Hi, I'd like a table fan for next summer's range. It's for people in flats without air conditioning, who stand it on a desk or bedside table and often leave it on all night. DIY chains and supermarkets will sell it, about 100,000 a year. It's a cheap product, so cost matters at every step. We're an ordinary small-appliance maker: moulding, press work, wire work and welding, some machining, paint and powder lines. The usual suppliers do castings, extrusions, springs, electrical parts and fasteners.

It should move at least 15 m³ of air a minute at top speed on no more than 60 W, with three speeds and off. The head must sweep by itself through at least 70 degrees, there and back in 8 to 15 seconds at top speed. People also want to stop the sweep and have the head stay where it points. If a curtain or a hand holds the head, nothing may break. It should tilt by hand at least 15 degrees up and down, and stay there.

Keep it under 700 mm tall, 550 mm wide including the sweep, and 5 kg, on a footprint of 260 x 260 mm at most. It mustn't fall over on a 10 degree slope, wherever the head points. People will shove the edge of the guard with one hand while holding the base with the other; take 50 N, with no lasting damage. No gap in the guard over 12 mm. Guard and blades must come off for cleaning with nothing more than a screwdriver. It runs on 230 V, 50 Hz from an earthed European socket (CEE 7/7, pins 4.8 mm thick and 19 mm apart), and has to pass IEC 60335-2-80.

# The design

**What the brief loads and limits**

Four cases size the fan: the air at 60 W, the 10 degree slope with the head tilted down, 50 N on the guard's rim, and a head that is held while it sweeps.

**Air, and a guard that fits round it**

1. *Impeller: 373 mm across, five blades, 1,300 rpm.* A 300 mm impeller must blow 1.5 times as fast for the same flow, which is noisier beside a bed. One of 420 mm would still fit the width, but at equal speed power grows with the fifth power of diameter: 20 W at the shaft becomes 36 W. At 40% motor efficiency that draws about 90 W. I estimate 3 N of thrust for the chosen blades, so the flow is √(3 × 0.103 / (2 × 1.2)) = 0.36 m³/s, or 21 m³ a minute.

2. *Guard: 120 wire spokes a side.* At the rim they leave 2 × 209.5 × sin 1.5° − 1.6 = 9.4 mm. Ninety spokes would leave 13 mm. The blades stay about 20 mm from the wire. Spokes are 1.6 mm S355; rings are 3 mm mild steel.

3. *Opening it.* A PVC channel holds both rims, drawn up by one M3 screw. A hand-turned nut holds the rear guard. A left-hand M8 cap holds the impeller and tightens in running, while a cross pin carries the torque.

**Sweeping from the motor that is already there**

4. *Drive.* A second small motor could sweep the head, but it needs its own wiring and switch. A worm on the rear of the fan shaft needs only moulded gears. One worm stage of 225:1 at module 0.8 would take a 180 mm wheel, so I use 45:1 and then 50:10. That gives 1,300 / 225 = 5.8 sweeps a minute.

5. *Turning points.* A 12.5 mm crank, a 70 mm link and a 19.3 mm arm on the neck swing the head 81 degrees. The linkage reverses it, so it needs no stops or switches.

6. *A held head.* The motor gives 20 W / 136 rad/s = 0.15 N m. Through 225:1, even at 30% efficiency, that is 10 N m on the crank and 500 N on its gear's teeth. So two sprung balls in a hexagon bore drive the spindle and ride over its flats when overloaded. I estimate slip at 0.5 N m on the crank greased and 0.8 N m dry. The dry case puts 0.8 / 0.020 = 40 N on the teeth.

7. *Stopping the sweep.* Lifting a knob 7 mm moves the balls into twelve flutes in the gear lid. The worm wheel then runs free and the flutes hold the head's aim.

**Tilt that survives creeping plastic**

8. The head weighs about 3 kg and lies 92 mm ahead of the bolt at full down tilt: 2.7 N m. An M6 carriage bolt and star knob squeeze the column's fork on the neck. Disc springs of 660 N, nested in pairs, give about 1,300 N. With friction of 0.25 at 9 mm mean radius on two faces, that holds about 6 N m. Three pairs give 3 × 0.22 = 0.66 mm of travel to follow creep.

9. A 50 N push at the rim makes 50 × 0.31 = 15.5 N m, so the joint slips. Toes on the neck then meet the fork's floor, at 20 degrees each way.

**Steel where the head hangs on the stand**

10. The motor sits on a 3 mm S355 bracket, 50 mm wide. The rim load puts 12.9 N m beside the swivel stud: 12,900 / 75 = 172 MPa, or 12,900 / 60 = 215 MPa across the stud's hole. A 2 mm sheet would see 387 MPa, above its yield. The 10 mm stud turns in the neck. Steel spacers carry the motor screws' clamp past the plastic front cover.

**A base that reaches forward**

11. With the head down, the centre of gravity is about 280 mm up and 68 mm behind the front feet's edge: atan(68/280) = 13.7 degrees. Centring the column between the feet would take away 28 mm and tip the fan at about 8 degrees. So the feet stand 130 mm ahead of the column's axis and 74 mm behind. A 280 g steel bar at the rear helps further.

12. The rim load reaches the deck as about 28 N m. Fourteen ribs carry it to the shell, a hoop joins the column's four bosses, and a frame joins the ribs that the key window cuts.

13. *Controls.* A rotary switch passes through other speeds on the way to off. Four interlocked keys give off in one press, and the off key is twice as wide, to be found in the dark.

**How the pieces are made at 100,000 a year**

- Base, panel, column, bottom cover (flame-retardant ABS): injection moulded, with draft, ribs and cored bosses; slides for side holes.
- Front cover (flame-retardant glass-filled nylon), rear cover (flame-retardant PP): moulded; two slides form the front cover's thread.
- Guard nut (PP): moulded; a single turn of thread lets the mould open straight.
- Neck and gear case (glass-filled nylon): moulded, with slides; the neck is pocketed to avoid lumps.
- Worm wheel, crank gear, crank and lid (acetal), spindle (nylon): moulded; unlike plastics mesh.
- Impeller, keys, sweep knob, badge (ABS): moulded; blades don't overlap along the axis. The blade cap is moulded over a brass insert.
- Spokes and rings: cut and bent or rolled from wire, resistance welded to pressed plates, then powder coated.
- Bracket and link: pressed and zinc plated. Stud: cold headed, its groove turned, welded to the bracket, then plated.
- Band: extruded, curled hot and punched; moulded PVC lugs are welded on ultrasonically.
- Ballast: sawn from flat bar, drilled and blackened. Clutch spring: coiled.
- Bought: motor with thermal fuse, capacitor, switch, cord and plug, terminal strip, tilt bolt and star knob, disc springs, balls, feet and fasteners.

**Order of assembly**

1. Screw the panel to the base; push the column up through it and screw its flange.
2. Fit switch, keys, terminal strip, ballast and cord.
3. Set the neck in the fork with bolt, disc springs and star knob; screw on the link.
4. Build the head: bracket with stud, motor, front cover, gear case with crank, then wheel, clutch and grease, lid and capacitor.
5. Drop the stud into the neck, fit its retaining screw and join link to crank.
6. Fit rear cover and sweep knob; wire the lead, close the base and stick on the feet.
7. Fit rear guard, nut, impeller, cap, front guard and band.

**Check against the brief**

- Air, 15 m³ a minute: estimated at 21 without the guard's losses; to be tested.
- Power, 60 W; three speeds and off: met, 50 W motor.
- Sweep, 70 degrees in 8 to 15 s: met, 81 degrees in 10.4 s.
- Stopped head keeps its aim; held head breaks nothing: to be tested. The slip torque depends on grease, and there are no seals. Near the turning points crank and link line up, so the clutch hardly limits the link's force there. That force must be worked out for the link, its pins and the crank's bearing, and whatever falls short made stronger.
- Tilt, 15 degrees each way: met, 20. Holding it: to be tested.
- Height, 700 mm: met, 618 at full up tilt.
- Width, 550 mm: met, about 477 while sweeping.
- Footprint, 260 x 260 mm: met, 236 x 237 with the cord bushing.
- Mass, 5 kg: met, 4.2 by calculation.
- Slope, 10 degrees: estimated at 13.7 forward and about 14 sideways, with the head swept aside and tilted up (76 mm inside the feet's edge, 310 mm up), less up to 1 degree for the base's give; to be tested.
- 50 N on the rim: to be tested. I estimate 33 MPa in the base's ribs, where ABS yields at about 42, and 300 MPa in the rear spokes against 355. These margins are thin: if either part takes a set, the 1.4 mm ribs or the 1.6 mm spokes must be thicker. A push on the guard's side while crank and link line up also puts 50 × 0.214 / 0.0145 = 740 N on the link and its plastic pins, which the clutch can't relieve. Before release, the pins' strength and the 1.5 mm link's buckling need a sum at this load.
- Guard gaps, 12 mm: met, 9.4.
- Cleaning with a screwdriver: met, one screw. The guard has no hook, so the user must steady the front half until the band is tight.
- Socket, pins 4.8 mm thick and 19 mm apart: met, CEE 7/7 plug with both sizes.
- Supply, 230 V and 50 Hz: the motor is specified for 230 V, but its order must still name 50 Hz.
- All-night running, noise and IEC 60335-2-80: to be tested. The head sweeps there and back about 350 times an hour, so gear wear and the flexing of the motor's lead need an endurance run.
- Cost: not costed; parts, tooling and labour are still to be priced. Bending each spoke before welding is the step to watch.

design.py (build123d, millimetres) builds the pieces and their assembly, and ends with product, the parts list, where each made piece names the folder of its shop programs. Its other words: bodies: what moves as one, the first standing still; joins: how the copies of a body hold; joints: a tree, each at 0 in the pose drawn; after: joints that move first; holds_by: the pair that keeps a setting, or hand, or load; flexible: thin and springy; stops: copies that meet at the end of a range; loops: pins that close a linkage; couples: gears, screws, belts and cables; followers: pushed along until they touch; springs: their two ends; cables: drawn only; order: each copy with the way it comes from, and how far; show: about six seconds of the product at work; comes_out: pulls right out; yearly: how many are made in a year; spec: the ratings, loads, sizes and flows of such a product; lead: screwed in along its way. Part 1 of 2:

FILE: design.py
"""Oscillating table fan: five blades, three speeds, wire guard, worm-driven sweep, and a tilt that a hand knob locks."""
from functools import cache
from math import acos, asin, atan2, cos, degrees, hypot, pi, radians, sin, sqrt, tan

from build123d import *


WALL, PLAY = 2.4, 0.2  # moulded walls; running fits, on the diameter
BOSS, PILOT, CLEAR = 7.5, 2.7, 3.9  # for 3.5 mm tapping screws
SMALL_BOSS, SMALL_PILOT, SMALL_CLEAR = 6.5, 2.3, 3.2  # for 2.9 mm tapping screws
M4_CLEAR, WASHER_T = 4.5, 0.8

# Base, about the column's axis
# A plan is: half width, the same at the rear, front, rear, bow of the front, bow of the rear, corner radius.
SKIRT_PLAN, SKIRT_Z, SHOULDER_Z = (118, 118, -143, 88, 3, 3, 24), 3, 24
SWELL = [(SHOULDER_Z, (113, 113, -138, 83, 4, 3, 21)), (28, (101, 99, -127, 78, 20, 4, 22)), (36, (89, 86, -115, 72, 39, 5, 18)), (47, (80, 77, -106, 66, 49, 6, 12))]
PANEL_PLAN, PANEL_T = (77.5, 74.5, -103.5, 63.5, 48, 6, 10), 2
TOP_Z = SWELL[-1][0]
DECK_Z = TOP_Z - PANEL_T
COLLAR_D, COLLAR_Z, RIB_Z, RIB_T, RIB_ANGLES = 63, 48.5, 32.3, 1.4, range(45, 136, 15)
HOOP_D, HOOP_T, KEY_WINDOW_GAP = 81, 1.6, 0.9  # a round rib through the column's bosses; room round the keys in the deck
PANEL_SCREWS, PANEL_BOSS_Z = [(x, y) for x in (-62, 62) for y in (-25, 40)], 38
COVER_SCREWS = [(x, y) for x in (-103, 103) for y in (-108, 53)]
FEET, FOOT_D, FOOT_H = [(x, y) for x in (-88, 88) for y in (-130, 74)], 16, 5
CORD_D, CORD_Z, BUSH_HOLE, BUSH_FLATS = 6.8, 14.5, 12, 10.8  # panel hole of a 12 mm strain-relief bushing
STRIP_AT, STRIP_PITCH, STRIP_L, POLE_H = (-66, 8), 8, 15, 6.4  # two-pole terminal strip for 2.5 mm2
BALLAST, BALLAST_Y, BALLAST_TOP, BALLAST_SCREWS = (150, 20, 12), 55, 32, [(-35, 0), (35, 0)]  # flat bar that offsets the head's overhang

# Keys
ROW_AT, ROW_ANGLE, KEY_PITCH = (32.5, -75), 33, 15
KEY_W, KEY_DEPTH, KEY_Z, KEY_TOP, KEY_WALL, STROKE = 11.5, 20, 39, 55, 1.6, 5
OFF_LEFT, OFF_FRONT = -17, -10  # the wide key's front left corner, from its plunger
SWITCH_Z, SWITCH_H, SWITCH_EARS, EAR_T, PLUNGER, CRUSH_RIB, CRUSH = 33, 15, 100, 1.5, (4, 3), 0.8, 0.2

# Column and neck
COLUMN = [(29.8, 30), (23, 165), (19, 305)]  # radius at height
FLANGE_D, FLANGE_T, FLANGE_PCD = 88, 3.5, 75
FLANGE_Z = COLUMN[0][1] - FLANGE_T
PIVOT_Z, FORK_DROP, CHEEK_R, NECK_W, FORK_W, BOLT_HOLE = 287, 19, 14, 26, 34, 6.2
WINDOW_Z, WINDOW_D = 254, 11
TILT_DOWN, TILT_UP, TILT_WASHER, TILT_KNOB_D, TILT_KNOB_H, TILT_KNOB_BORE = 20, 20, (6.4, 18, 1.6), 32, 21, 12
BOLT_D, BOLT_L, BOLT_SQUARE = 6, 50, 6.5  # the square hole takes the neck of a DIN 603 M6 bolt
DISC_PAIRS, DISC_T, DISC_CONE = 3, 0.7, 0.08  # nested pairs, set face to face; the cone is 0.3 high when free
NECK_TOP, SOCKET_D, REACH, RISE = 23, 16.4, 24, 95  # the swivel axis is REACH ahead of the bolt, the shaft RISE above it
POSE_TILT, POSE_SWIVEL = 15, -2

# Motor, covers and swivel; lengths along the shaft count forward from the swivel axis
MOTOR_FRONT, MOTOR_REAR, MOTOR_D, STACK, STACK_T, SPIGOT_D = 23, -36, 72, 74, 16, 22
MOTOR_SCREWS, GEARBOX_SCREWS = [(x, z) for z in (24, -24) for x in (-15, 15)], [(x, z) for z in (21, -26.5) for x in (-11.5, 11.5)]
SPACER_D, SPACER_L = 6, 2.5  # steel spacers in the front cover carry the motor screws' clamp
SHAFT_D, SHAFT_FRONT, SHAFT_REAR, PIN_D, PIN_L = 8, 122, -75, 3, 16
BRACKET_T, BRACKET_W, BRACKET_TOP, BRACKET_TAIL, BRACKET_Z, BRACKET_R, STUD_HOLE = 3, 50, 31, 30, -45, 5, 10.1
STUD_D, STUD_L, STUD_HEAD, STUD_HEAD_T, GROOVE_Z, GROOVE_D, GROOVE_W, THRUST_T = 10, 49, 17, 3, -84, 7, 5, 2
STUD_SCREW_AT = GROOVE_D / 2 + 10.5
GROOVE_AT, SOCKET_FLOOR = GROOVE_Z - BRACKET_Z - BRACKET_T, RISE + BRACKET_Z + BRACKET_T - STUD_L - 1
MOUNT, FRONT_R, FRONT_DEPTH, REAR_R, REAR_FROM, REAR_TO, REAR_ROUND = 32, 59.2, 20, 56.5, 16, -106.4, 28
COVER_KEYS, COVER_KEY_T, COVER_KEY_GRIP = (90, 210, 330), 1.6, 3  # ribs of the front cover, in notches of the rear cover
NOSE_D, NOSE_PITCH, NOSE_L, NOSE_BORE = 36, 4, 19, 28  # moulded right-hand thread, 36 x 4
THREAD_H, THREAD_CREST, THREAD_FLANK, THREAD_PLAY, THREAD_FROM, THREAD_TURNS, NUT_TURNS = 1.5, 1, 30, 0.3, 4.5, 3, 0.95
REGISTER_D, REGISTER_H, REGISTER_HOLE, WELL_Z = 37, 2.8, 37.6, MOTOR_FRONT + BRACKET_T - MOUNT
VENT_PCD, VENT_D, VENTS, PEG_D, PEG_HOLE = 80, 8, 12, 5, 5.8
NUT_D, NUT_H, NUT_FLANGE = 42, 17, 62
LEAD_ANGLE, SLEEVE_D, CLIP_R = 223, 6, 47
CLIP_D, CLIP_W, CLIP_T, CLIP_SCREW, CLIP_END = 5, 10, 1.2, 10.5, 15.5  # nylon P-clip, a size under the sleeve so that it grips
LEAD_AT = MOUNT - FRONT_DEPTH - CLIP_T - CLIP_D / 2

# Oscillator, about the middle of the motor's rear face
MODULE, WHEEL_TEETH, PINION_TEETH, GEAR_TEETH, SHIFT, BACKLASH = 0.8, 45, 10, 50, 0.25, 0.15
WORM_R, WORM_LEAD = SHAFT_D / 2 - MODULE, pi * MODULE
WHEEL_AT = (WORM_R + MODULE * WHEEL_TEETH / 2, 24)
MESH = degrees(acos(-WHEEL_AT[0] / (MODULE * (PINION_TEETH + GEAR_TEETH) / 2)))
CRANK_AT = (0, WHEEL_AT[1] - WHEEL_AT[0] * tan(radians(MESH)))
CASE_PLAN, CASE_FLOOR, CASE_TOP, CASE_FLANGE = [(-23, 3), (42, 3), (42, 36), (26, 58), (-23, 58)], -19.5, 6.5, 3
LID_SCREWS, TAIL_Z = [(-28, 12), (38, 50)], -4
WHEEL_W, WHEEL_HUB_Z, GEAR_Z, GEAR_W, PINION_W = 5, -7, -15, 6, 10
BARREL_D, BARREL_H, SHANK_D, JOURNAL_D, STEM_D, STEM_TOP, LIFT = 14, 7, 10, 6, 7, 28, 7
BALL_D, BALL_HOLE, BALL_Z, SPRING_D, SPRING_WIRE, SPRING_COILS, SPRING_FREE = 4, 4.1, 3.3, 3.8, 0.55, 8, 12
CLUTCH_FLATS, CLUTCH_SIDES, TOWER_SIDES, DETENT = 14.3, 6, 12, 0.2  # the balls rest in the corners of these bores
BALL_R = (CLUTCH_FLATS - BALL_D) / 2 / cos(pi / CLUTCH_SIDES)
SPRING_L = 2 * (BALL_R - sqrt((BALL_D / 2) ** 2 - (SPRING_D / 2 - SPRING_WIRE) ** 2))
KNOB_D, KNOB_STEM, KNOB_TOP, KNOB_HOLE = 22, 11.5, 67, (-WHEEL_AT[0], REAR_TO - MOTOR_REAR + WHEEL_AT[1])
CRANK_D, CRANK_FLATS, ARM_Z, ARM_T = 11, 7, -62, 5
BEARING_Z = ARM_Z + ARM_T + 0.5
THROW, ROCKER, LINK_L, LINK_W, LINK_T, LINK_Z, LINK_PIN, EYE_D = 12.5, (19, 3.5), 70, 9, 1.5, -64.7, 7, 14

# Guard and impeller
SPOKES, SPOKE_D, RING_WIRE, RIM_WIRE, RING_R, RIM_R, RIM_AT, SPOKE_BEND, TAIL_ANGLE = 120, 1.6, 3, 3, 175, 211.5, 91, 40, 82
SET_DOWN, SPOKE_END = 0.28, 0.4  # crossed wires sink into each other as they are welded, and spokes end short of the rim's plane
FRONT_DOME = (46, 54, 14, 68)  # a spoke's inner end, the end of its flat, the angle of its crown, its depth from the rim
REAR_PLATE_D, REAR_PLATE_T, FRONT_PLATE_D, FRONT_PLATE_T, PLATE_HOLE = 120, 1.5, 104, 0.8, 8
REAR_DOME = (50, 62, 11, RIM_AT - MOUNT - REAR_PLATE_T - SPOKE_D / 2)
BADGE_D, BADGE_H, BADGE_EDGE, BADGE_T, BADGE_SCREWS = 108, 10, 5.5, 2, [(-18, 0), (18, 0)]
BAND_W, BAND_H, BAND_T, BAND_GAP = 8.7, 4, 1.2, 4  # the channel takes both rim wires with their coats
BAND_R = RIM_R + RIM_WIRE / 2 + BAND_T
BAND_END = degrees(asin(BAND_GAP / 2 / BAND_R))
LUG_TOP, LUG_TIP, LUG_H, LUG_T, LUG_FOOT, LUG_FOOT_T, LUG_POCKET = 14, 8.5, 11, 3, 23, 1.6, 5.7
LUG_PEG, LUG_PEG_ANGLE = 3, 4.5
BLADES, BLADE_ANGLE, BLADE_T, HUB_AT, HUB_R, HUB_HALF, HUB_SLEEVE, HUB_BORE, PIN_AT = 5, 5, 2.2, 84, 46, 22, 13, 8.1, -10.5
BLADE_EDGE = [(27, 32), (60, 38), (90, 45), (120, 49), (150, 44), (172, 30), (184, 8), (186, -12), (181, -33), (169, -45), (150, -42), (120, -28), (90, -15), (62, -7.5), (40, -7)]
BLADE_PITCH, CAMBER_R = [(20, 14, 26), (80, 15, 20), (135, 8, 14), (195, -5, 11)], 350  # distance, middle of the chord, angle: 20 W at the shaft and 3 N of thrust at 1300 rpm
CAP_D, INSERT_D, INSERT_L, CAP_THREAD = 32, 10.5, 20, 18  # M8 left-hand
CAP_H = INSERT_L + WALL

UP = (Align.CENTER, Align.CENTER, Align.MIN)
CUT = Mode.SUBTRACT

# Where the sub-assemblies stand
NECK = Pos(0, 0, PIVOT_Z) * Rot(-POSE_TILT, 0, 0)
SWIVEL = NECK * Pos(0, -REACH, RISE)
HEAD = SWIVEL * Rot(0, 0, POSE_SWIVEL)
AXIS = HEAD * Rot(90, 0, 0)  # z forward along the shaft
GEARBOX = HEAD * Pos(0, -MOTOR_REAR, 0)
SPINDLE = GEARBOX * Pos(*WHEEL_AT) * Rot(0, 0, 180)
ROW = Pos(*ROW_AT) * Rot(0, 0, ROW_ANGLE)
KEYS = [(ROW * Pos((k - 1.5) * KEY_PITCH, 0)).position for k in range(4)]
EARS = [(ROW * Pos(x, 0)).position for x in (-SWITCH_EARS / 2, SWITCH_EARS / 2)]
TO_ROCKER = Vector(ROCKER).rotate(Axis.Z, -POSE_SWIVEL) - Vector(0, CRANK_AT[1] - MOTOR_REAR)
CRANK_ANGLE = degrees(atan2(TO_ROCKER.Y, TO_ROCKER.X) + acos((TO_ROCKER.length ** 2 + THROW ** 2 - LINK_L ** 2) / (2 * THROW * TO_ROCKER.length)))
ALONG_LINK = TO_ROCKER - Vector(THROW, 0).rotate(Axis.Z, CRANK_ANGLE)
CRANK = GEARBOX * Pos(*CRANK_AT) * Rot(0, 0, CRANK_ANGLE)
LINK = CRANK * Pos(THROW, 0, LINK_Z) * Rot(0, 0, degrees(atan2(ALONG_LINK.Y, ALONG_LINK.X)) - CRANK_ANGLE)


def post(d, z0, z1, draft=0.0, mode=Mode.ADD):
    """A round boss, pin or hole, d across at z0, that narrows by the draft toward z1."""
    height = abs(z1 - z0)
    with Locations(Location((0, 0, z0), (180 * (z1 < z0), 0, 0))):
        if draft:
            return Cone(d / 2, d / 2 - height * tan(radians(draft)), height, align=UP, mode=mode)
        return Cylinder(d / 2, height, align=UP, mode=mode)


def turned(*points, mode=Mode.ADD):
    """A section of (radius, z) points, revolved about z."""
    with BuildSketch(Plane.XZ) as section:
        Polygon(*points, align=None)
    return revolve(section.sketch, Axis.Z, mode=mode)


# ---- Stand

def plan(sizes, z, inset=0.0):
    half, rear_half, front, rear, bow, rear_bow, corner = sizes
    with BuildSketch(Plane.XY.offset(z)) as outline:
        with BuildLine():
            nose = ThreePointArc((-half, front + bow), (0, front), (half, front + bow))
            tail = ThreePointArc((rear_half, rear - rear_bow), (0, rear), (-rear_half, rear - rear_bow))
            Line(nose @ 1, tail @ 0)
            Line(tail @ 1, nose @ 0)
        make_face()
        fillet(outline.vertices(), corner)
        if inset:
            offset(amount=-inset)
    return outline.sketch


@cache
def base_form(inset):
    """The base's outside, or the room that lies so far within it."""
    with BuildPart() as form:
        loft([plan(SKIRT_PLAN, SKIRT_Z, inset), plan(SKIRT_PLAN, SHOULDER_Z - inset, inset + 0.5)])
        fillet(form.edges().group_by(Axis.Z)[-1], 3.5 - inset)
        loft([plan(sizes, z - inset, inset * 0.5) for z, sizes in SWELL])
        if inset:
            split(bisect_by=Plane.XY.offset(DECK_Z - inset), keep=Keep.BOTTOM)
    return form.part


def key_outline(wide):
    half, slant = KEY_W / 2, KEY_W / 2 * tan(radians(ROW_ANGLE))
    left, right = ((OFF_LEFT, OFF_FRONT), (half, slant - KEY_DEPTH / 2)) if wide else ((-half, -slant - KEY_DEPTH / 2), (half, slant - KEY_DEPTH / 2))
    return [left, right, (right[0], right[1] + KEY_DEPTH), (left[0], left[1] + KEY_DEPTH)]


def key_window(gap):
    first, last = [KEYS[0] + p for p in key_outline(True)], [KEYS[3] + p for p in key_outline(False)]
    with BuildSketch() as window:
        Polygon(*[(p.X, p.Y) for p in (first[0], first[1], last[1], last[2], first[2], first[3])], align=None)
        offset(amount=gap)
    return window.sketch


def column_radius(z):
    (r0, z0), (r1, z1), (r2, z2) = COLUMN
    return r0 + (z - z0) * ((r1 - r0) / (z1 - z0) + (z - z1) * ((r2 - r1) / (z2 - z1) - (r1 - r0) / (z1 - z0)) / (z2 - z0))


def bushing_hole():
    with BuildSketch(Plane.XZ.offset(3.5 - SKIRT_PLAN[3])) as hole:
        with Locations((0, CORD_Z)):
            Circle(BUSH_HOLE / 2)
            Rectangle(BUSH_HOLE, BUSH_FLATS, mode=Mode.INTERSECT)
    return hole.sketch


def make_base():
    seat, under = FLANGE_Z + FLANGE_T, DECK_Z - WALL
    with BuildPart() as inside:  # ribs and bosses
        with BuildSketch(Plane.XY.offset(RIB_Z)):
            with Locations(*[Rot(0, 0, angle) for angle in RIB_ANGLES]), GridLocations(180, 1, 2, 1):
                Rectangle(130, RIB_T)
        extrude(amount=DECK_Z - RIB_Z, taper=-0.5)
        with Locations(ROW):  # room for the switch
            Box(SWITCH_EARS, KEY_DEPTH, SWITCH_Z + 1, align=UP, mode=CUT)
        extrude(Pos(0, 0, SWITCH_Z + 1) * key_window(KEY_WINDOW_GAP + HOOP_T), DECK_Z - SWITCH_Z - 1, taper=-0.5)  # a frame joins the ribs that the keys' window cuts
        with BuildSketch(Plane.XY.offset(seat + 0.3)):  # the hoop spreads the bosses' load over all the ribs
            Circle((HOOP_D + HOOP_T) / 2)
            Circle((HOOP_D - HOOP_T) / 2, mode=CUT)
        extrude(amount=DECK_Z - seat - 0.3, taper=-0.5)
        with PolarLocations(FLANGE_PCD / 2, 4, 45):
            post(BOSS + 0.4, DECK_Z, seat, 1)
            post(PILOT + 0.1, seat, DECK_Z, 0.6, CUT)
        with Locations(*COVER_SCREWS, *FEET):  # those over the feet only bear on the cover
            post(BOSS + 0.6, DECK_Z, FOOT_H + WALL, 0.6)
            post(PILOT + 0.1, FOOT_H + WALL, DECK_Z, 0.6, CUT)
        with Locations(*EARS, STRIP_AT):
            post(SMALL_BOSS + 0.4, DECK_Z, SWITCH_Z, 1)
        with BuildSketch(Plane.XY.offset(SWITCH_Z - 3)):  # these keep the terminal strip from turning
            with Locations(STRIP_AT), GridLocations(STRIP_L + RIB_T + 0.6, 1, 2, 1):
                Rectangle(RIB_T, 12)
        extrude(amount=DECK_Z - SWITCH_Z + 3, taper=-0.5)
        with Locations((0, BALLAST_Y)), Locations(*BALLAST_SCREWS):
            post(BOSS + 0.4, DECK_Z, BALLAST_TOP, 1)
            post(PILOT + 0.1, BALLAST_TOP, DECK_Z, 0.6, CUT)
        with Locations(*PANEL_SCREWS):
            post(SMALL_BOSS + 4.6, DECK_Z, PANEL_BOSS_Z - 2, 1)
        add(base_form(WALL / 2), mode=Mode.INTERSECT)
    with BuildPart() as base:
        add(base_form(0))
        add(base_form(WALL), mode=CUT)
        add(inside.part)
        extrude(plan(PANEL_PLAN, DECK_Z, -0.15), PANEL_T + 1, mode=CUT)
        turned((0, seat + 0.3), (COLLAR_D / 2 + 0.5, seat + 0.3), (COLLAR_D / 2 + 0.7, under + 1), (COLLAR_D / 2, DECK_Z - 0.5), (COLLAR_D / 2 - 0.1, COLLAR_Z - 0.8), (COLLAR_D / 2 - 0.9, COLLAR_Z), (0, COLLAR_Z))
        turned((0, seat), (column_radius(seat) + 0.1, seat), (column_radius(COLLAR_Z) + 0.1, COLLAR_Z), (0, COLLAR_Z), mode=CUT)
        extrude(Pos(0, 0, DECK_Z) * key_window(KEY_WINDOW_GAP), RIB_Z - 0.5 - DECK_Z, taper=-0.6, mode=CUT)
        with Locations(*EARS):
            post(SMALL_PILOT, SWITCH_Z, under - 0.5, mode=CUT)
        with Locations(STRIP_AT):
            post(1.8, SWITCH_Z, under, 0.6, CUT)
        with Locations(*PANEL_SCREWS):
            post(SMALL_BOSS + 0.6, DECK_Z, PANEL_BOSS_Z, 1, CUT)
            post(SMALL_CLEAR, 0, DECK_Z, mode=CUT)
        extrude(bushing_hole(), -5, mode=CUT)
    return base.part


def make_panel():
    with BuildPart() as panel:
        extrude(plan(PANEL_PLAN, DECK_Z), PANEL_T)
        post(COLLAR_D + 0.3, DECK_Z, TOP_Z, mode=CUT)
        extrude(key_window(0.5), TOP_Z, mode=CUT)
        with Locations(*PANEL_SCREWS):
            post(SMALL_BOSS, DECK_Z, PANEL_BOSS_Z, 1)
            post(SMALL_PILOT, PANEL_BOSS_Z, DECK_Z + 0.4, mode=CUT)
    return panel.part


def make_bottom_cover():
    with BuildPart() as cover:
        extrude(plan(SKIRT_PLAN, FOOT_H, WALL + 0.4), WALL)
        with BuildSketch(Plane.XY.offset(FOOT_H + WALL)):  # a rim stiffens it
            add(plan(SKIRT_PLAN, 0, WALL + 1))
            add(plan(SKIRT_PLAN, 0, WALL + 1 + RIB_T), mode=CUT)
        extrude(amount=1.5)
        with Locations(*COVER_SCREWS):
            post(CLEAR, FOOT_H, FOOT_H + WALL, mode=CUT)
    return cover.part


def make_ballast():
    with BuildPart() as bar:
        Box(*BALLAST, align=UP)
        with Locations(*BALLAST_SCREWS):
            post(CLEAR, 0, BALLAST[2], mode=CUT)
    return bar.part


def make_key(wide=False):
    roof = KEY_TOP - KEY_WALL
    with BuildPart() as key:
        with BuildSketch(Plane.XY.offset(KEY_Z)) as outline:
            Polygon(*key_outline(wide), align=None)
            fillet(outline.vertices(), 2)
        extrude(amount=KEY_TOP - KEY_Z, taper=0.7)
        fillet(key.edges().group_by(Axis.Z)[-1], 1)
        with BuildSketch(Plane.XY.offset(KEY_Z)):
            Polygon(*key_outline(wide), align=None)
            offset(amount=-KEY_WALL)
        extrude(amount=roof - KEY_Z, taper=0.7, mode=CUT)
        with BuildSketch(Plane.XY.offset(roof)):  # the socket stands square to the switch, and grips its plunger with four crush ribs
            Rectangle(PLUNGER[0] + 2.2, PLUNGER[1] + 2.4, rotation=ROW_ANGLE)
            Rectangle(KEY_W - KEY_WALL, 3)
        extrude(amount=-6, taper=0.7)
        x, y = [(size + CRUSH_RIB - CRUSH) / 2 for size in PLUNGER]
        with Locations(Rot(0, 0, ROW_ANGLE)):
            with Locations((0, 0, KEY_Z)):
                Box(PLUNGER[0] + PLAY, PLUNGER[1] + PLAY, roof - KEY_Z, align=UP, mode=CUT)
            with Locations((x, 0), (-x, 0), (0, y), (0, -y)):
                post(CRUSH_RIB, roof, roof - 5)
    return key.part


def make_speed_key():
    return make_key()


def make_off_key():
    return make_key(wide=True)


def column_form(inset, z0, z1):
    with BuildPart() as form:
        with BuildSketch(Plane.XZ):
            with BuildLine():
                side = ThreePointArc(*[(column_radius(z) - inset, z) for z in (z0, (z0 + z1) / 2, z1)])
                Polyline(side @ 1, (0, z1), (0, z0), side @ 0)
            make_face()
        revolve(axis=Axis.Z)
    return form.part

def make_column():
    floor, lean = PIVOT_Z - FORK_DROP, tan(radians(0.55))
    with BuildPart() as cheek:
        with BuildSketch(Plane.YZ.shift_origin((0, 0, PIVOT_Z))):
            with BuildLine():
                top = ThreePointArc((-CHEEK_R + 1, 1), (0, CHEEK_R - 1), (CHEEK_R - 1, 1))
                Polyline(top @ 1, (CHEEK_R + 3, -FORK_DROP), (-CHEEK_R - 3, -FORK_DROP), top @ 0)
            make_face()
            Circle(BOLT_HOLE / 2, mode=CUT)
        extrude(amount=FORK_W)
        with BuildSketch(Plane.XZ):
            inner, outer = NECK_W / 2, FORK_W / 2  # the outer face is a flat seat, with no draft
            Polygon((inner, floor), (outer, floor), (outer, floor + 40), (inner + 40 * lean, floor + 40), align=None)
        extrude(amount=30, both=True, mode=Mode.INTERSECT)
        add(column_form(0.3, floor - 1, PIVOT_Z + CHEEK_R), mode=Mode.INTERSECT)
    with BuildPart() as column:
        add(column_form(0, FLANGE_Z + 1, floor))
        post(FLANGE_D, FLANGE_Z, FLANGE_Z + FLANGE_T)
        add(column_form(WALL + 0.3, FLANGE_Z, floor - 3.5), mode=CUT)
        with PolarLocations(0, 2):
            add(cheek.part)
        with Locations((-FORK_W / 2, 0, PIVOT_Z)):
            Box(FORK_W, BOLT_SQUARE, BOLT_SQUARE, mode=CUT)
        with Locations(Location((-FORK_W / 2, 0, PIVOT_Z), (0, 90, 0))), PolarLocations(BOLT_SQUARE / 2 + 0.1, 4):  # crush ribs keep the bolt in
            post(CRUSH_RIB, 0, 3)
        with Locations(Location((0, 0, WINDOW_Z), (90, 0, 0))):  # the motor's lead comes out here
            post(WINDOW_D, 0, 30, mode=CUT)
        with PolarLocations(FLANGE_PCD / 2, 4, 45):
            post(CLEAR, FLANGE_Z, FLANGE_Z + FLANGE_T, mode=CUT)
    return column.part


def make_neck():
    front, toes = -REACH - SOCKET_D / 2 - 0.8, []
    for y, angle in ((-26, -TILT_DOWN), (-10, -TILT_DOWN), (10, TILT_UP), (19, TILT_UP)):  # at the ends of the tilt the toes lie on the fork's floor
        toe = Vector(y, -FORK_DROP).rotate(Axis.Z, angle)
        toes.append((toe.X, toe.Y))
    shoulder = RISE + LINK_Z
    with BuildSketch(Plane.YZ) as side:
        Polygon(*toes, (17, 12), (0, NECK_TOP), (front, NECK_TOP), (front, toes[0][1] + 3), align=None)
        fillet(side.vertices().filter_by(lambda v: v.Y > 0 and v.X > front + 1), 12)
    with BuildSketch(Plane.YZ.offset(NECK_W / 2)) as pockets:
        add(side.sketch_local)
        offset(amount=-WALL)
        Circle(CHEEK_R, mode=CUT)
        Circle(CHEEK_R - 3)
        Circle(6.5, mode=CUT)
        for angle in (0, 90):
            Rectangle(90, WALL, rotation=angle, mode=CUT)
        with Locations((-REACH, RISE + GROOVE_Z)):
            Circle(BOSS / 2 + 0.2, mode=CUT)
            Rectangle(SOCKET_D / 2, WALL, align=(Align.MAX, Align.CENTER), mode=CUT)
    with BuildPart() as lug:  # anchors the link, and is rooted in the web
        with BuildSketch(Plane.XY.offset(NECK_TOP - 0.2)):
            with Locations((ROCKER[0], ROCKER[1] - REACH)):
                Circle(EYE_D / 2)
                Rectangle(ROCKER[0], EYE_D, align=(Align.MAX, Align.CENTER))
        extrude(amount=-6)
        split(bisect_by=Plane((ROCKER[0], 0, NECK_TOP - 4.6), z_dir=(-0.02, 0, 1)))
    with BuildPart() as neck:
        extrude(side.sketch, NECK_W / 2, both=True, taper=0.6)
        for face in pockets.faces():
            if face.area > 15:
                pocket = extrude(Plane.YZ.offset(NECK_W / 2) * face, -(NECK_W / 2 - 1.5), taper=0.6, mode=CUT)
                mirror(pocket, Plane.YZ, mode=CUT)
        add(lug.part)
        with Locations((0, -REACH)):
            post(SOCKET_D + 0.6, SOCKET_FLOOR - 3, RISE + BRACKET_Z - THRUST_T, 0.6)
            post(STUD_D + PLAY, SOCKET_FLOOR, RISE, mode=CUT)
        with Locations((ROCKER[0], ROCKER[1] - REACH)):
            post(LINK_PIN + 2.3, NECK_TOP - 1, shoulder, 1)
            post(LINK_PIN, shoulder, shoulder + LINK_T + PLAY)
            post(PILOT, NECK_TOP, RISE, mode=CUT)
        with Locations(Rot(0, 90, 0), Rot(0, -90, 0)):
            post(BOLT_HOLE + 0.2, NECK_W / 2, 0, 0.6, CUT)
            post(BOLT_HOLE + 4, NECK_W / 2, NECK_W / 2 - 2, 45, CUT)  # clears the bolt's square neck
        with Locations(Location((0, -REACH, RISE + GROOVE_Z), (0, -90, 0))):  # the stud's retaining screw, and a core opposite it
            post(BOSS, NECK_W / 2 - 1, STUD_SCREW_AT)
            post(3.3, STUD_SCREW_AT, 0, 0.6, CUT)
            post(3.5, -NECK_W / 2, -SOCKET_D / 2 + 1, 1, CUT)
    return neck.part


# ---- Motor mount and covers

def make_bracket():
    """Its tail keeps fingers from the motor."""
    half = BRACKET_W / 2
    with BuildPart() as bracket:
        with BuildSketch(Plane.YZ):
            with BuildLine():
                FilletPolyline((-MOTOR_FRONT - BRACKET_T / 2, BRACKET_TOP), (-MOTOR_FRONT - BRACKET_T / 2, BRACKET_Z + BRACKET_T / 2), (BRACKET_TAIL, BRACKET_Z + BRACKET_T / 2), radius=1.5 * BRACKET_T)
            trace(line_width=BRACKET_T)
        extrude(amount=half, both=True)
        fillet(bracket.edges().filter_by(Axis.Y).group_by(Axis.Z)[-1], BRACKET_R)
        with BuildSketch(Plane.XZ):
            Circle(SPIGOT_D / 2 + PLAY)
            with Locations(*MOTOR_SCREWS):
                Circle(M4_CLEAR / 2)
        extrude(amount=MOTOR_FRONT + BRACKET_T, mode=CUT)
        post(STUD_HOLE, BRACKET_Z, BRACKET_Z + BRACKET_T, mode=CUT)
    return bracket.part


def make_stud():
    with BuildPart() as stud:
        post(STUD_HEAD, 0, STUD_HEAD_T)
        post(STUD_D, 0, -STUD_L)
        chamfer(stud.edges().group_by(Axis.Z)[0] + stud.edges().group_by(Axis.Z)[-1], 0.5)
        post(STUD_D, GROOVE_AT - GROOVE_W / 2, GROOVE_AT + GROOVE_W / 2, mode=CUT)
        post(GROOVE_D, GROOVE_AT - GROOVE_W / 2, GROOVE_AT + GROOVE_W / 2)
    return stud.part


def cup(radius, depth, corner, draft=1.0):
    """A drafted cup form with its flat end on z = 0 and its rim below."""
    with BuildPart() as form:
        post(2 * radius, -depth, 0, draft)
        fillet(form.edges().group_by(Axis.Z)[-1], corner)
    return form.part


def helical(section, z, turns):
    """A section of (radius, z) points, swept along the guard nut's thread from the top of the nose at height z."""
    with BuildPart() as ridge:
        with BuildLine():
            Helix(NOSE_PITCH, NOSE_PITCH * turns, NOSE_D / 2)
        with BuildSketch(Plane.XZ):
            Polygon(*section, align=None)
        sweep(is_frenet=True)
    return Pos(0, 0, z) * Rot(0, 0, 90) * ridge.part


def thread_section(crest, root):
    foot = THREAD_CREST / 2 + abs(crest - root) * tan(radians(THREAD_FLANK))
    return (root, -foot), (crest, -THREAD_CREST / 2), (crest, THREAD_CREST / 2), (root, foot)


def make_front_cover():
    with BuildPart() as cover:
        add(cup(FRONT_R, FRONT_DEPTH, 6))
        add(Pos(0, 0, -WALL) * cup(FRONT_R - WALL, FRONT_DEPTH - WALL, 6 - WALL), mode=CUT)
        post(NOSE_D - 2 * THREAD_H, 0, NOSE_L)
        chamfer(cover.edges().group_by(Axis.Z)[-1], 0.6)
        add(helical(thread_section(NOSE_D / 2, NOSE_D / 2 - THREAD_H - 0.1), THREAD_FROM, THREAD_TURNS))
        post(REGISTER_D, 0, REGISTER_H)
        post(NOSE_BORE, -WALL, NOSE_L, 0.7, CUT)
        with Locations(*MOTOR_SCREWS):
            post(13.5, -WALL, WELL_Z, 1)
            post(9.2, 0, WELL_Z + SPACER_L, 1, CUT)
            post(SPACER_D + PLAY, WELL_Z, 0, mode=CUT)
        with BuildSketch(Plane.XY.offset(-WALL)):
            with Locations(*[Rot(0, 0, angle) * Pos(FRONT_R - 5.5, 0) for angle in COVER_KEYS]):
                Rectangle(7, COVER_KEY_T)
        extrude(amount=REAR_FROM - COVER_KEY_GRIP - MOUNT + WALL, taper=0.5)
        with Locations(Rot(0, 0, LEAD_ANGLE) * Pos(CLIP_R, -CLIP_SCREW)):  # the lead's clip screws on here
            post(BOSS + 0.6, -WALL, -FRONT_DEPTH, 1)
            post(PILOT + 0.3, -FRONT_DEPTH, -WALL, 0.55, CUT)
        with PolarLocations(VENT_PCD / 2, VENTS, 180 / VENTS):
            post(VENT_D, -WALL, 0, mode=CUT)
        with PolarLocations(VENT_PCD / 2, 2, 90):
            post(PEG_D, 0, 2.5)
    return cover.part


def rear_cover_slots(grow=0.0):
    """The opening below for the neck and the crank, and the notches for the lead and the front cover's ribs."""
    rim, crank = REAR_TO - REAR_FROM, REAR_TO - MOTOR_REAR + CRANK_AT[1]
    keys = [(-90 - angle, rim + COVER_KEY_GRIP, COVER_KEY_T / 2) for angle in COVER_KEYS]
    with BuildPart() as slots:
        for angle, end, half in ((0, crank, 9), (-90 - LEAD_ANGLE, rim + REAR_FROM - LEAD_AT, SLEEVE_D / 2 + 1), *keys):
            with BuildSketch(Plane.XZ.rotated((0, 0, angle)).offset(REAR_R - 10)):
                with BuildLine():
                    mouth = half + grow + 0.015 * (end - rim)
                    top = ThreePointArc((-half - grow, end), (0, end + half + grow), (half + grow, end))
                    Polyline(top @ 1, (mouth, rim), (-mouth, rim), top @ 0)
                make_face()
            extrude(amount=11, dir=Vector(0, -1).rotate(Axis.Z, angle))
    return slots.part


def make_rear_cover():
    """The closed end lies on z = 0; y is up and the rim is below."""
    depth = REAR_FROM - REAR_TO
    with BuildPart() as cover:
        add(cup(REAR_R, depth, REAR_ROUND))
        add(Pos(0, 0, -WALL) * cup(REAR_R - WALL, depth - WALL, REAR_ROUND - WALL), mode=CUT)
        with BuildSketch(Plane.XY.offset(-12)):  # vents
            with PolarLocations(28, 18):
                SlotOverall(24, 3.6)
        extrude(amount=12, taper=-0.7, mode=CUT)
        add(rear_cover_slots(), mode=CUT)
        with Locations(Location((KNOB_HOLE[0], 0, KNOB_HOLE[1]), (-90, 0, 0))):
            post(KNOB_STEM + 1.5, 0, REAR_R, mode=CUT)
        with Locations((0, TAIL_Z)):
            post(CLEAR, -WALL, 0, mode=CUT)
    return cover.part


def nut_thread_from():
    """Drawn tight, the nut's thread bears on the rear flank of the nose's third turn."""
    return THREAD_FROM + 2 * NOSE_PITCH - REAR_PLATE_T - THREAD_CREST - (THREAD_H - THREAD_PLAY) * tan(radians(THREAD_FLANK)) - 0.02


def make_guard_nut():
    """Its thread is a single turn, so that the mould opens straight."""
    bore, waist = NOSE_D / 2 + THREAD_PLAY, nut_thread_from() + NOSE_PITCH / 2
    with BuildPart() as nut:
        post(NUT_FLANGE, 0, WALL)
        post(NUT_D, 0, NUT_H, 1)
        with BuildSketch(Plane.XY.offset(WALL)):  # finger grips
            with PolarLocations(NUT_FLANGE / 2 - 6.5, 6):
                SlotOverall(11.5, 2.6)
        extrude(amount=NUT_H - WALL - 1, taper=1)
        turned((0, 0), (REGISTER_HOLE / 2, 0), (bore, waist), (bore + 0.1, NUT_H), (0, NUT_H), mode=CUT)
        add(helical(thread_section(bore - THREAD_H, bore + 0.3), nut_thread_from(), NUT_TURNS))
    return nut.part


# ---- Oscillator

def gear(teeth, z, phase=0.0, shift=0.0, thin=BACKLASH):
    """An involute outline of 20 degrees, with a tooth at the angle phase."""
    pitch, angle = MODULE * teeth / 2, radians(20)
    base, root, tip = pitch * cos(angle), pitch + MODULE * (shift - 1.25), pitch + MODULE * (shift + 1)

    def flank(r, side):
        roll = acos(min(base / r, 1))
        half = (MODULE * (pi / 2 + 2 * shift * tan(angle)) - thin) / (2 * pitch) + tan(angle) - angle - tan(roll) + roll
        return r * cos(half), side * r * sin(half)

    start = max(base, root)
    with BuildSketch() as tooth:
        with BuildLine():
            sides = [ThreePointArc(*[flank(r, side) for r in (start, (start + tip) / 2, tip)]) for side in (-1, 1)]
            Line(sides[0] @ 1, sides[1] @ 1)
            Polyline(sides[0] @ 0, (0, 0), sides[1] @ 0)
        make_face()
    with BuildSketch(Plane.XY.offset(z)) as outline:
        Circle(root)
        with PolarLocations(0, teeth, phase):
            add(tooth.sketch)
    return outline.sketch


def case_plan(z, grow):
    with BuildSketch(Plane.XY.offset(z)) as outline:
        Polygon(*CASE_PLAN, align=None)
        fillet(outline.vertices().filter_by(lambda v: v.Y > CASE_FLANGE), 14)
        fillet(outline.vertices().filter_by(lambda v: v.Y < CASE_FLANGE + 1), 5)
        if grow:
            offset(amount=grow)
    return outline.sketch


def make_gear_case():
    bottom, tail = CASE_FLOOR - WALL, MOTOR_REAR - REAR_TO - WALL
    with BuildPart() as case:
        extrude(case_plan(CASE_TOP, WALL), bottom - CASE_TOP, taper=0.7)
        with BuildSketch(Plane.XY.offset(CASE_TOP)) as flange:  # it centres on the motor's spigot
            Rectangle(36, 2 * CASE_FLANGE)
        extrude(amount=20, taper=0.6)
        extrude(flange.sketch, -40, taper=0.6)
        ends = case.edges().filter_by(Axis.Y).group_by(Axis.Z)
        fillet(ends[0] + ends[-1], 5)
        with BuildSketch(Plane.XY.offset(bottom)):  # a rib braces the crank's bearing against the link's push
            Rectangle(WALL + 0.2, 2 * CRANK_AT[1])
        extrude(amount=-24, taper=0.6)
        split(bisect_by=Plane.XZ, keep=Keep.BOTTOM)
        with Locations(*LID_SCREWS):
            post(BOSS + 0.4, CASE_TOP, CASE_TOP - 11, 1)
            post(PILOT + 0.1, CASE_TOP, CASE_TOP - 11, 0.6, CUT)
        with Locations(Location((0, 0, TAIL_Z), (-90, 0, 0))):  # the rear cover screws on here
            post(BOSS + 0.4, CASE_PLAN[-1][1] + 1, tail, 1)
            post(PILOT, tail, tail - 8.2, mode=CUT)
        extrude(case_plan(CASE_TOP, 0), CASE_FLOOR - CASE_TOP, taper=0.7, mode=CUT)
        with BuildSketch(Plane(origin=(*WHEEL_AT, CASE_FLOOR)).rotated((0, 0, MESH))):  # carries the worm wheel, open toward the crank gear
            Circle(SHANK_D / 2 + 2.8)
            Circle(SHANK_D / 2 + 0.3, mode=CUT)
            with Locations((11, 0)):
                Rectangle(20, 20, mode=CUT)
        extrude(amount=WHEEL_HUB_Z - CASE_FLOOR, taper=0.7)
        with Locations(WHEEL_AT):
            post(JOURNAL_D + 5, bottom, bottom - 4.6, 1)
            post(JOURNAL_D + PLAY, CASE_FLOOR, bottom - 5, 0.55, CUT)
        with Locations(CRANK_AT):
            post(CRANK_D + 4.4, CASE_FLOOR, GEAR_Z, 1)
            post(CRANK_D + 5.4, bottom, BEARING_Z, 0.6)
            post(CRANK_D + PLAY, BEARING_Z, GEAR_Z, 0.55, CUT)
        with BuildSketch(Plane.XZ):
            Circle(SPIGOT_D / 2 + PLAY / 2)
            with Locations(*GEARBOX_SCREWS):
                Circle(M4_CLEAR / 2)
        extrude(amount=-CASE_FLANGE - 1, mode=CUT)
    return case.part


def make_gear_lid():
    roof, bore, ridge = BARREL_H + LIFT, CLUTCH_FLATS / 2, BALL_Z + LIFT - 0.9
    with BuildPart() as lid:
        with BuildSketch(Plane.XY.offset(CASE_TOP)):
            add(case_plan(0, WALL))
            with Locations(*LID_SCREWS):
                Circle(BOSS / 2 + 1.5)
                Circle(CLEAR / 2, mode=CUT)
            with Locations((0, CASE_FLANGE + PLAY - 10)):
                Rectangle(100, 20, mode=CUT)
        extrude(amount=WALL)
        extrude(case_plan(CASE_TOP, -PLAY), -2)  # locating lip
        extrude(case_plan(CASE_TOP, -PLAY - 1.4), -2, mode=CUT)
        with Locations(WHEEL_AT):  # the tower's roof stops the lift
            post(2 * (bore + DETENT + WALL), CASE_TOP, roof + WALL, 1)
            post(STEM_D + 2 * PLAY, roof, roof + WALL, mode=CUT)
        # the balls click over a ridge, which keeps the knob up, into flutes, which keep the head's aim
        for z, radius in ((CASE_TOP, bore + 1), (ridge - 0.4, bore), (ridge, bore), (ridge + 0.5, bore + DETENT), (ridge + 1.4, bore + DETENT), (roof, bore - 0.05)):
            with BuildSketch(Plane((*WHEEL_AT, z))):
                RegularPolygon(radius, TOWER_SIDES, major_radius=False)
        loft(ruled=True, mode=CUT)
    return lid.part


def make_worm_wheel():
    """Its teeth are straight, so that it leaves the mould; the backlash takes up the worm's lead angle of 7 degrees."""
    with BuildPart() as wheel:
        extrude(gear(WHEEL_TEETH, 0), WHEEL_W / 2, both=True)
        for side in (-1, 1):
            post(MODULE * (WHEEL_TEETH - 8), side * WHEEL_W / 2, side * WALL / 2, 5, CUT)
        post(BARREL_D + 6.8, -WALL, CASE_TOP - 2 * PLAY, 0.7)
        post(SHANK_D + 5.4, 0, WHEEL_HUB_Z, 1)
        post(SHANK_D + 3 * PLAY, WHEEL_HUB_Z, 0, mode=CUT)
        with BuildSketch():  # the flats meet the balls at 30 degrees, so that an overload rides over them
            RegularPolygon(CLUTCH_FLATS / 2, CLUTCH_SIDES, major_radius=False)
        extrude(amount=CASE_TOP, mode=CUT)
        post(CLUTCH_FLATS + 3, CASE_TOP, BALL_Z, 30, CUT)  # leads the balls in
    return wheel.part


def make_spindle():
    pinion_top, end = GEAR_Z + GEAR_W + 0.3, CASE_FLOOR - LIFT - 3.5
    with BuildPart() as spindle:
        post(BARREL_D, 0, BARREL_H)
        post(STEM_D + 0.1, BARREL_H, STEM_TOP, 0.55)
        post(SHANK_D + 0.3, 0, pinion_top, 0.65)
        extrude(gear(PINION_TEETH, pinion_top, MESH - 180, SHIFT, 0), -PINION_W, taper=0.55)
        post(JOURNAL_D, pinion_top - PINION_W, end, 0.65)
        post(3.2, end, -0.5, 0.55, CUT)
        post(SMALL_PILOT + 0.1, STEM_TOP, BARREL_H, 0.55, CUT)
        with Locations(Location((0, 0, BALL_Z), (0, 90, 0))):
            post(BALL_HOLE, -BARREL_D, BARREL_D, mode=CUT)
    return spindle.part


def make_clutch_spring():
    with BuildPart() as spring:
        post(SPRING_D, 0, SPRING_L)
        post(SPRING_D - 2 * SPRING_WIRE, 0, SPRING_L, mode=CUT)
    return spring.part


def make_knob():
    with BuildPart() as knob:
        post(KNOB_D, KNOB_TOP - 3, KNOB_TOP)
        fillet(knob.edges().filter_by(GeomType.CIRCLE), 1.2)
        post(KNOB_STEM + 0.6, KNOB_TOP - 3, STEM_TOP - 5, 0.6)
        post(STEM_D, STEM_TOP - 5, STEM_TOP, mode=CUT)
        post(7.2, KNOB_TOP, STEM_TOP + WALL, 0.6, CUT)
        post(SMALL_CLEAR, STEM_TOP, KNOB_TOP, mode=CUT)
    return knob.part


def flats(z, grow=0.0):
    with BuildSketch(Plane.XY.offset(z)) as outline:
        Circle((CRANK_D - 1 + grow) / 2)
        Rectangle(2 * CRANK_D, CRANK_FLATS + grow, mode=Mode.INTERSECT)
    return outline.sketch


def make_crank_gear():
    with BuildPart() as wheel:
        extrude(gear(GEAR_TEETH, GEAR_Z, MESH + 180 + 180 / GEAR_TEETH - CRANK_ANGLE, -SHIFT), GEAR_W)
        post(MODULE * (GEAR_TEETH - 8.5), GEAR_Z + GEAR_W, GEAR_Z + WALL, 5, CUT)
        post(CRANK_D + 4, GEAR_Z, GEAR_Z + GEAR_W)
        extrude(flats(GEAR_Z, 0.1), GEAR_W, mode=CUT)
    return wheel.part


def make_crank():
    top, shoulder = ARM_Z + ARM_T, LINK_Z + LINK_T + PLAY
    with BuildPart() as crank:
        with BuildSketch(Plane.XY.offset(ARM_Z)):
            Circle(CRANK_D / 2 + 2)
            with Locations((THROW / 2, 0)):
                SlotCenterToCenter(THROW, 11)
        extrude(amount=ARM_T, taper=1)
        post(CRANK_D, top, GEAR_Z, 0.55)
        extrude(flats(GEAR_Z), GEAR_W - 0.1)
        post(6, ARM_Z, GEAR_Z - 6, 0.6, CUT)
        post(PILOT + 0.1, GEAR_Z + GEAR_W, GEAR_Z - 7, 0.6, CUT)
        with Locations((THROW, 0)):
            post(LINK_PIN + 2, ARM_Z, shoulder)
            post(LINK_PIN, shoulder, LINK_Z)
            post(PILOT + 0.1, LINK_Z, top, 0.6, CUT)
    return crank.part


def link_outline():
    with BuildSketch() as outline:
        with Locations((LINK_L / 2, 0)):
            Rectangle(LINK_L, LINK_W)
        with Locations((0, 0), (LINK_L, 0)):
            Circle(EYE_D / 2)
        fillet(outline.vertices().filter_by(lambda v: abs(v.Y) > 1), 5)
    return outline.sketch


def make_link():
    with BuildPart() as link:
        extrude(link_outline(), LINK_T)
        with Locations((0, 0), (LINK_L, 0)):
            post(LINK_PIN + PLAY, 0, LINK_T, mode=CUT)
    return link.part


# ---- Guard and impeller

def crown_radius(dome):
    """The crown is as flat as brings the spoke's tail against the inside of the rim ring."""
    inner, flat, angle, depth = dome
    tail, knee = radians(TAIL_ANGLE), radians(TAIL_ANGLE - angle)
    reach = (RIM_R - flat) * sin(tail) + (RIM_WIRE / 2 - depth) * cos(tail) - (RIM_WIRE + SPOKE_D) / 2 + SET_DOWN
    return (reach - SPOKE_BEND * (1 - cos(knee))) / (cos(knee) - cos(tail))


def spoke_tail(dome):
    inner, flat, angle, depth = dome
    crown, tail = radians(angle), radians(TAIL_ANGLE)
    return (depth - SPOKE_END - crown_radius(dome) * (1 - cos(crown)) - SPOKE_BEND * (cos(crown) - cos(tail))) / sin(tail)

def ring_height(dome):
    """How far from the rim's plane the middle ring lies, under the crown of the spokes."""
    under = crown_radius(dome) - (SPOKE_D + RING_WIRE) / 2 + SET_DOWN
    return dome[3] - crown_radius(dome) + sqrt(under ** 2 - (RING_R - dome[1]) ** 2)


def make_spoke(dome):
    inner, flat, angle, depth = dome
    with BuildPart() as spoke:
        with BuildLine(Plane.XZ):
            root = Line((inner, depth), (flat, depth))
            crown = JernArc((flat, depth), (1, 0), crown_radius(dome), -angle)
            knee = JernArc(crown @ 1, crown % 1, SPOKE_BEND, angle - TAIL_ANGLE)
            Line(knee @ 1, knee @ 1 + knee % 1 * spoke_tail(dome))
        with BuildSketch(Plane.YZ.offset(inner).shift_origin((inner, 0, depth))):
            Circle(SPOKE_D / 2)
        sweep()
    return spoke.part


def make_front_spoke():
    return make_spoke(FRONT_DOME)


def make_rear_spoke():
    return make_spoke(REAR_DOME)


def make_rim_ring():  # both kinds of ring are butt welded, and drawn without the seam
    with BuildPart() as ring:
        Torus(RIM_R, RIM_WIRE / 2)
    return ring.part


def make_middle_ring():
    with BuildPart() as ring:
        Torus(RING_R, RING_WIRE / 2)
    return ring.part


def make_front_plate():
    with BuildPart() as plate:
        with BuildSketch():
            Circle(FRONT_PLATE_D / 2)
            Circle(PLATE_HOLE / 2, mode=CUT)
            with Locations(*BADGE_SCREWS):
                Circle(SMALL_CLEAR / 2, mode=CUT)
        extrude(amount=FRONT_PLATE_T)
    return plate.part


def make_rear_plate():
    with BuildPart() as plate:
        with BuildSketch():
            Circle(REAR_PLATE_D / 2)
            Circle(REGISTER_HOLE / 2, mode=CUT)
            with PolarLocations(VENT_PCD / 2, VENTS, 180 / VENTS):
                Circle(VENT_D / 2, mode=CUT)
            with PolarLocations(VENT_PCD / 2, 2, 90):
                Circle(PEG_HOLE / 2, mode=CUT)
        extrude(amount=REAR_PLATE_T)
    return plate.part


def badge_form(inset):
    r = BADGE_D / 2 - inset
    with BuildPart() as form:
        with BuildSketch(Plane.XZ) as section:
            with BuildLine():
                dome = TangentArc((0, BADGE_H - inset), (r - 0.1, BADGE_EDGE - inset), tangent=(1, 0))
                Polyline(dome @ 1, (r, SPOKE_D), (0, SPOKE_D), dome @ 0)
            make_face()
            fillet(section.vertices().sort_by(Axis.X)[-2], 2.5 - inset)
        revolve(axis=Axis.Z)
    return form.part


def make_badge():
    with BuildPart() as badge:
        add(badge_form(0))
        add(badge_form(BADGE_T), mode=CUT)
        with Locations(*BADGE_SCREWS):
            post(SMALL_BOSS, BADGE_H - BADGE_T, 0, 1)
            post(SMALL_PILOT, 0, BADGE_H - BADGE_T - 0.6, mode=CUT)
    return badge.part


def make_band():
    """An extruded channel, curled hot and cut to length."""
    with BuildPart() as band:
        with BuildSketch(Plane.XZ.rotated((0, 0, BAND_END - 90))):
            with Locations((BAND_R - BAND_H / 2, 0)):
                Rectangle(BAND_H, BAND_W)
            with Locations((BAND_R - BAND_H / 2 - BAND_T, 0)):
                Rectangle(BAND_H, BAND_W - 2 * BAND_T, mode=CUT)
        revolve(axis=Axis.Z, revolution_arc=360 - 2 * BAND_END)
        with Locations(*[Rot(0, 0, side * LUG_PEG_ANGLE) * Rot(90, 0, 0) for side in (-1, 1)]):
            post(LUG_PEG + PLAY, RIM_R, BAND_R + 1, mode=CUT)
    return band.part


def lug_pocket(length):
    """Room for the screw's head or for the square nut, which can't turn there, and the screw's hole."""
    with BuildPart() as pocket:
        with Locations(Location((BAND_GAP / 2, 0, LUG_H / 2), (0, 90, 0))):
            post(3.3, 0, LUG_T)
        with BuildSketch(Plane.YZ.offset(BAND_GAP / 2 + LUG_T)):
            with Locations((0, LUG_H / 2)):
                Rectangle(LUG_POCKET, LUG_POCKET)
        extrude(amount=length, taper=-0.6)
    return pocket.part


def make_band_lug():
    """About the middle of the band's gap, with z outward; a peg in the band locates it and takes the pull."""
    peg = Vector(0, 0, BAND_R).rotate(Axis.Y, LUG_PEG_ANGLE) - Vector(0, 0, BAND_R)
    with BuildPart() as lug:
        with BuildSketch(Plane.XZ):
            with Locations((0, -BAND_R)):
                Circle(BAND_R + LUG_FOOT_T)
            Polygon((0, 0), (LUG_TOP, 0), (LUG_TIP, LUG_H), (0, LUG_H), align=None)
            with Locations((0, -BAND_R)):
                Circle(BAND_R, mode=CUT)
        extrude(amount=BAND_W, both=True)
        with BuildSketch(Plane.XY.offset(-2)):
            with Locations((BAND_GAP / 2, 0)):
                Rectangle(LUG_FOOT - BAND_GAP / 2, BAND_W + 0.6, align=(Align.MIN, Align.CENTER))
        extrude(amount=LUG_H + 2, taper=0.6, mode=Mode.INTERSECT)
        with Locations(peg):
            post(LUG_PEG, 0.5, 0.2 - BAND_T)
        add(lug_pocket(LUG_FOOT), mode=CUT)
    return lug.part


def blade_sheet(below, above):
    """The twisted, cambered sheet that a blade is cut from, between two heights off its middle."""
    sections = []
    for x, middle, angle in BLADE_PITCH:
        curve = [(y, (y - middle) * tan(radians(angle)) + (y - middle) ** 2 / (2 * CAMBER_R) - 2) for y in (-60, 0, 60)]
        with BuildSketch(Plane.YZ.offset(x)) as section:
            with BuildLine():
                low, high = [ThreePointArc(*[(y, z + lift / cos(radians(angle))) for y, z in curve]) for lift in (below, above)]
                Line(low @ 0, high @ 0)
                Line(low @ 1, high @ 1)
            make_face()
        sections.append(section.sketch)
    with BuildPart() as sheet:
        loft(sections)
    return sheet.part


def make_impeller():
    with BuildPart() as blade:
        with BuildSketch():
            with BuildLine():
                Spline(*BLADE_EDGE)
                Line(BLADE_EDGE[-1], BLADE_EDGE[0])
            make_face()
        extrude(amount=60, both=True)
        add(blade_sheet(-BLADE_T / 2, BLADE_T / 2), mode=Mode.INTERSECT)
    with BuildPart() as impeller:
        add(Pos(0, 0, HUB_HALF) * cup(HUB_R, 2 * HUB_HALF, 6, 0.5))
        with PolarLocations(0, BLADES, BLADE_ANGLE):
            add(blade.part)
        add(Pos(0, 0, HUB_HALF - WALL) * cup(HUB_R - WALL, 2 * HUB_HALF - WALL, 6 - WALL, 0.6), mode=CUT)
        with BuildSketch(Plane.XY.offset(HUB_HALF - 1.5)):  # ribs
            with PolarLocations(HUB_R / 2 + 1.2, BLADES, BLADE_ANGLE + 18):
                Rectangle(HUB_R - 7, 1.8)
        extrude(amount=-18, taper=0.6)
        post(HUB_SLEEVE + 1, HUB_HALF - 1, PIN_AT - 3, 0.6)
        post(HUB_BORE + 0.7, PIN_AT - 3, HUB_HALF, 0.55, CUT)
        with BuildSketch(Plane.XY.offset(HUB_HALF)):  # three straight lands in the drafted bore centre it on the shaft
            with PolarLocations(HUB_BORE / 2 + 0.5, 3, 90):
                Rectangle(1, 1.6)
        extrude(amount=PIN_AT + PIN_D - HUB_HALF)
        with Locations((0, 0, PIN_AT + PIN_D / 2 - 5)):  # the cross pin drives in this slot
            Box(PIN_L + 2, PIN_D + PLAY, 10, mode=CUT)
    return impeller.part


def make_blade_cap():
    with BuildPart() as cap:
        add(Pos(0, 0, CAP_H) * cup(CAP_D / 2, CAP_H - 0.5, 5, 2))
        with PolarLocations(CAP_D / 2 - 0.2, 10):  # grips
            post(3, 0.5, CAP_H - 6, 2)
        add(Pos(0, 0, CAP_H - WALL) * cup(CAP_D / 2 - 2, CAP_H - 0.5 - WALL, 3, 2), mode=CUT)
        post(INSERT_D + 2 * WALL + 1, CAP_H - 1, 0, 1)
        add(make_cap_insert(), mode=CUT)
        post(SHAFT_D, 0, CAP_THREAD, mode=CUT)
    return cap.part


# ---- Bought parts

def make_motor():
    middle = (MOTOR_FRONT + MOTOR_REAR) / 2
    with BuildPart() as motor:
        post(MOTOR_D, MOTOR_REAR, MOTOR_FRONT)
        fillet(motor.edges().filter_by(GeomType.CIRCLE), 4)
        with BuildSketch(Plane.XY.offset(middle)):
            RectangleRounded(STACK, STACK, 10)
        extrude(amount=STACK_T / 2, both=True)
        post(SPIGOT_D, MOTOR_REAR - CASE_FLANGE, MOTOR_FRONT + 4)
        post(SHAFT_D + 0.1, SHAFT_REAR, SHAFT_FRONT, mode=CUT)
        with Locations(*MOTOR_SCREWS):
            post(4, MOTOR_FRONT, MOTOR_FRONT - 8, mode=CUT)
        with Locations(*GEARBOX_SCREWS):
            post(4, MOTOR_REAR, MOTOR_REAR + 8, mode=CUT)
    return motor.part


def make_motor_shaft():
    first, flank = MOTOR_REAR - WHEEL_AT[1] - 7 * WORM_LEAD, tan(radians(20))
    with BuildPart() as groove:  # one turn of the right-hand worm
        with BuildLine():
            Helix(WORM_LEAD, WORM_LEAD, WORM_R)
        with BuildSketch(Plane.XZ):
            Polygon(*[(WORM_R + up, side * (WORM_LEAD / 4 + 0.05 + up * flank)) for up, side in ((-1.25 * MODULE, -1), (1, -1), (1, 1), (-1.25 * MODULE, 1))], align=None)
        sweep(is_frenet=True)
    with BuildPart() as shaft:
        post(SHAFT_D, SHAFT_REAR, SHAFT_FRONT)
        chamfer(shaft.edges().group_by(Axis.Z)[-1], 0.8)
        for turn in range(15):
            add(Pos(0, 0, first + turn * WORM_LEAD) * groove.part, mode=CUT)
        with Locations(Location((0, 0, HUB_AT + PIN_AT), (0, 90, 0))):
            post(PIN_D - 0.02, -SHAFT_D, SHAFT_D, mode=CUT)
    return shaft.part


def make_cap_insert():
    with BuildPart() as insert:
        post(INSERT_D, 0, INSERT_L)
        post(INSERT_D, 8, 11, mode=CUT)
        post(INSERT_D - 1, 8, 11)
        post(SHAFT_D, 0, CAP_THREAD, mode=CUT)
    return insert.part


def make_capacitor():
    """About the hole in its ear."""
    with BuildPart() as case:
        with Locations((24.5, 0)):
            Box(37, 26, 15, align=UP)
        fillet(case.edges().filter_by(Axis.Y), 1)
        with BuildSketch():
            with Locations((1.5, 0)):
                RectangleRounded(13, 12, 4)
            Circle(2.15, mode=CUT)
        extrude(amount=2.5)
    return case.part
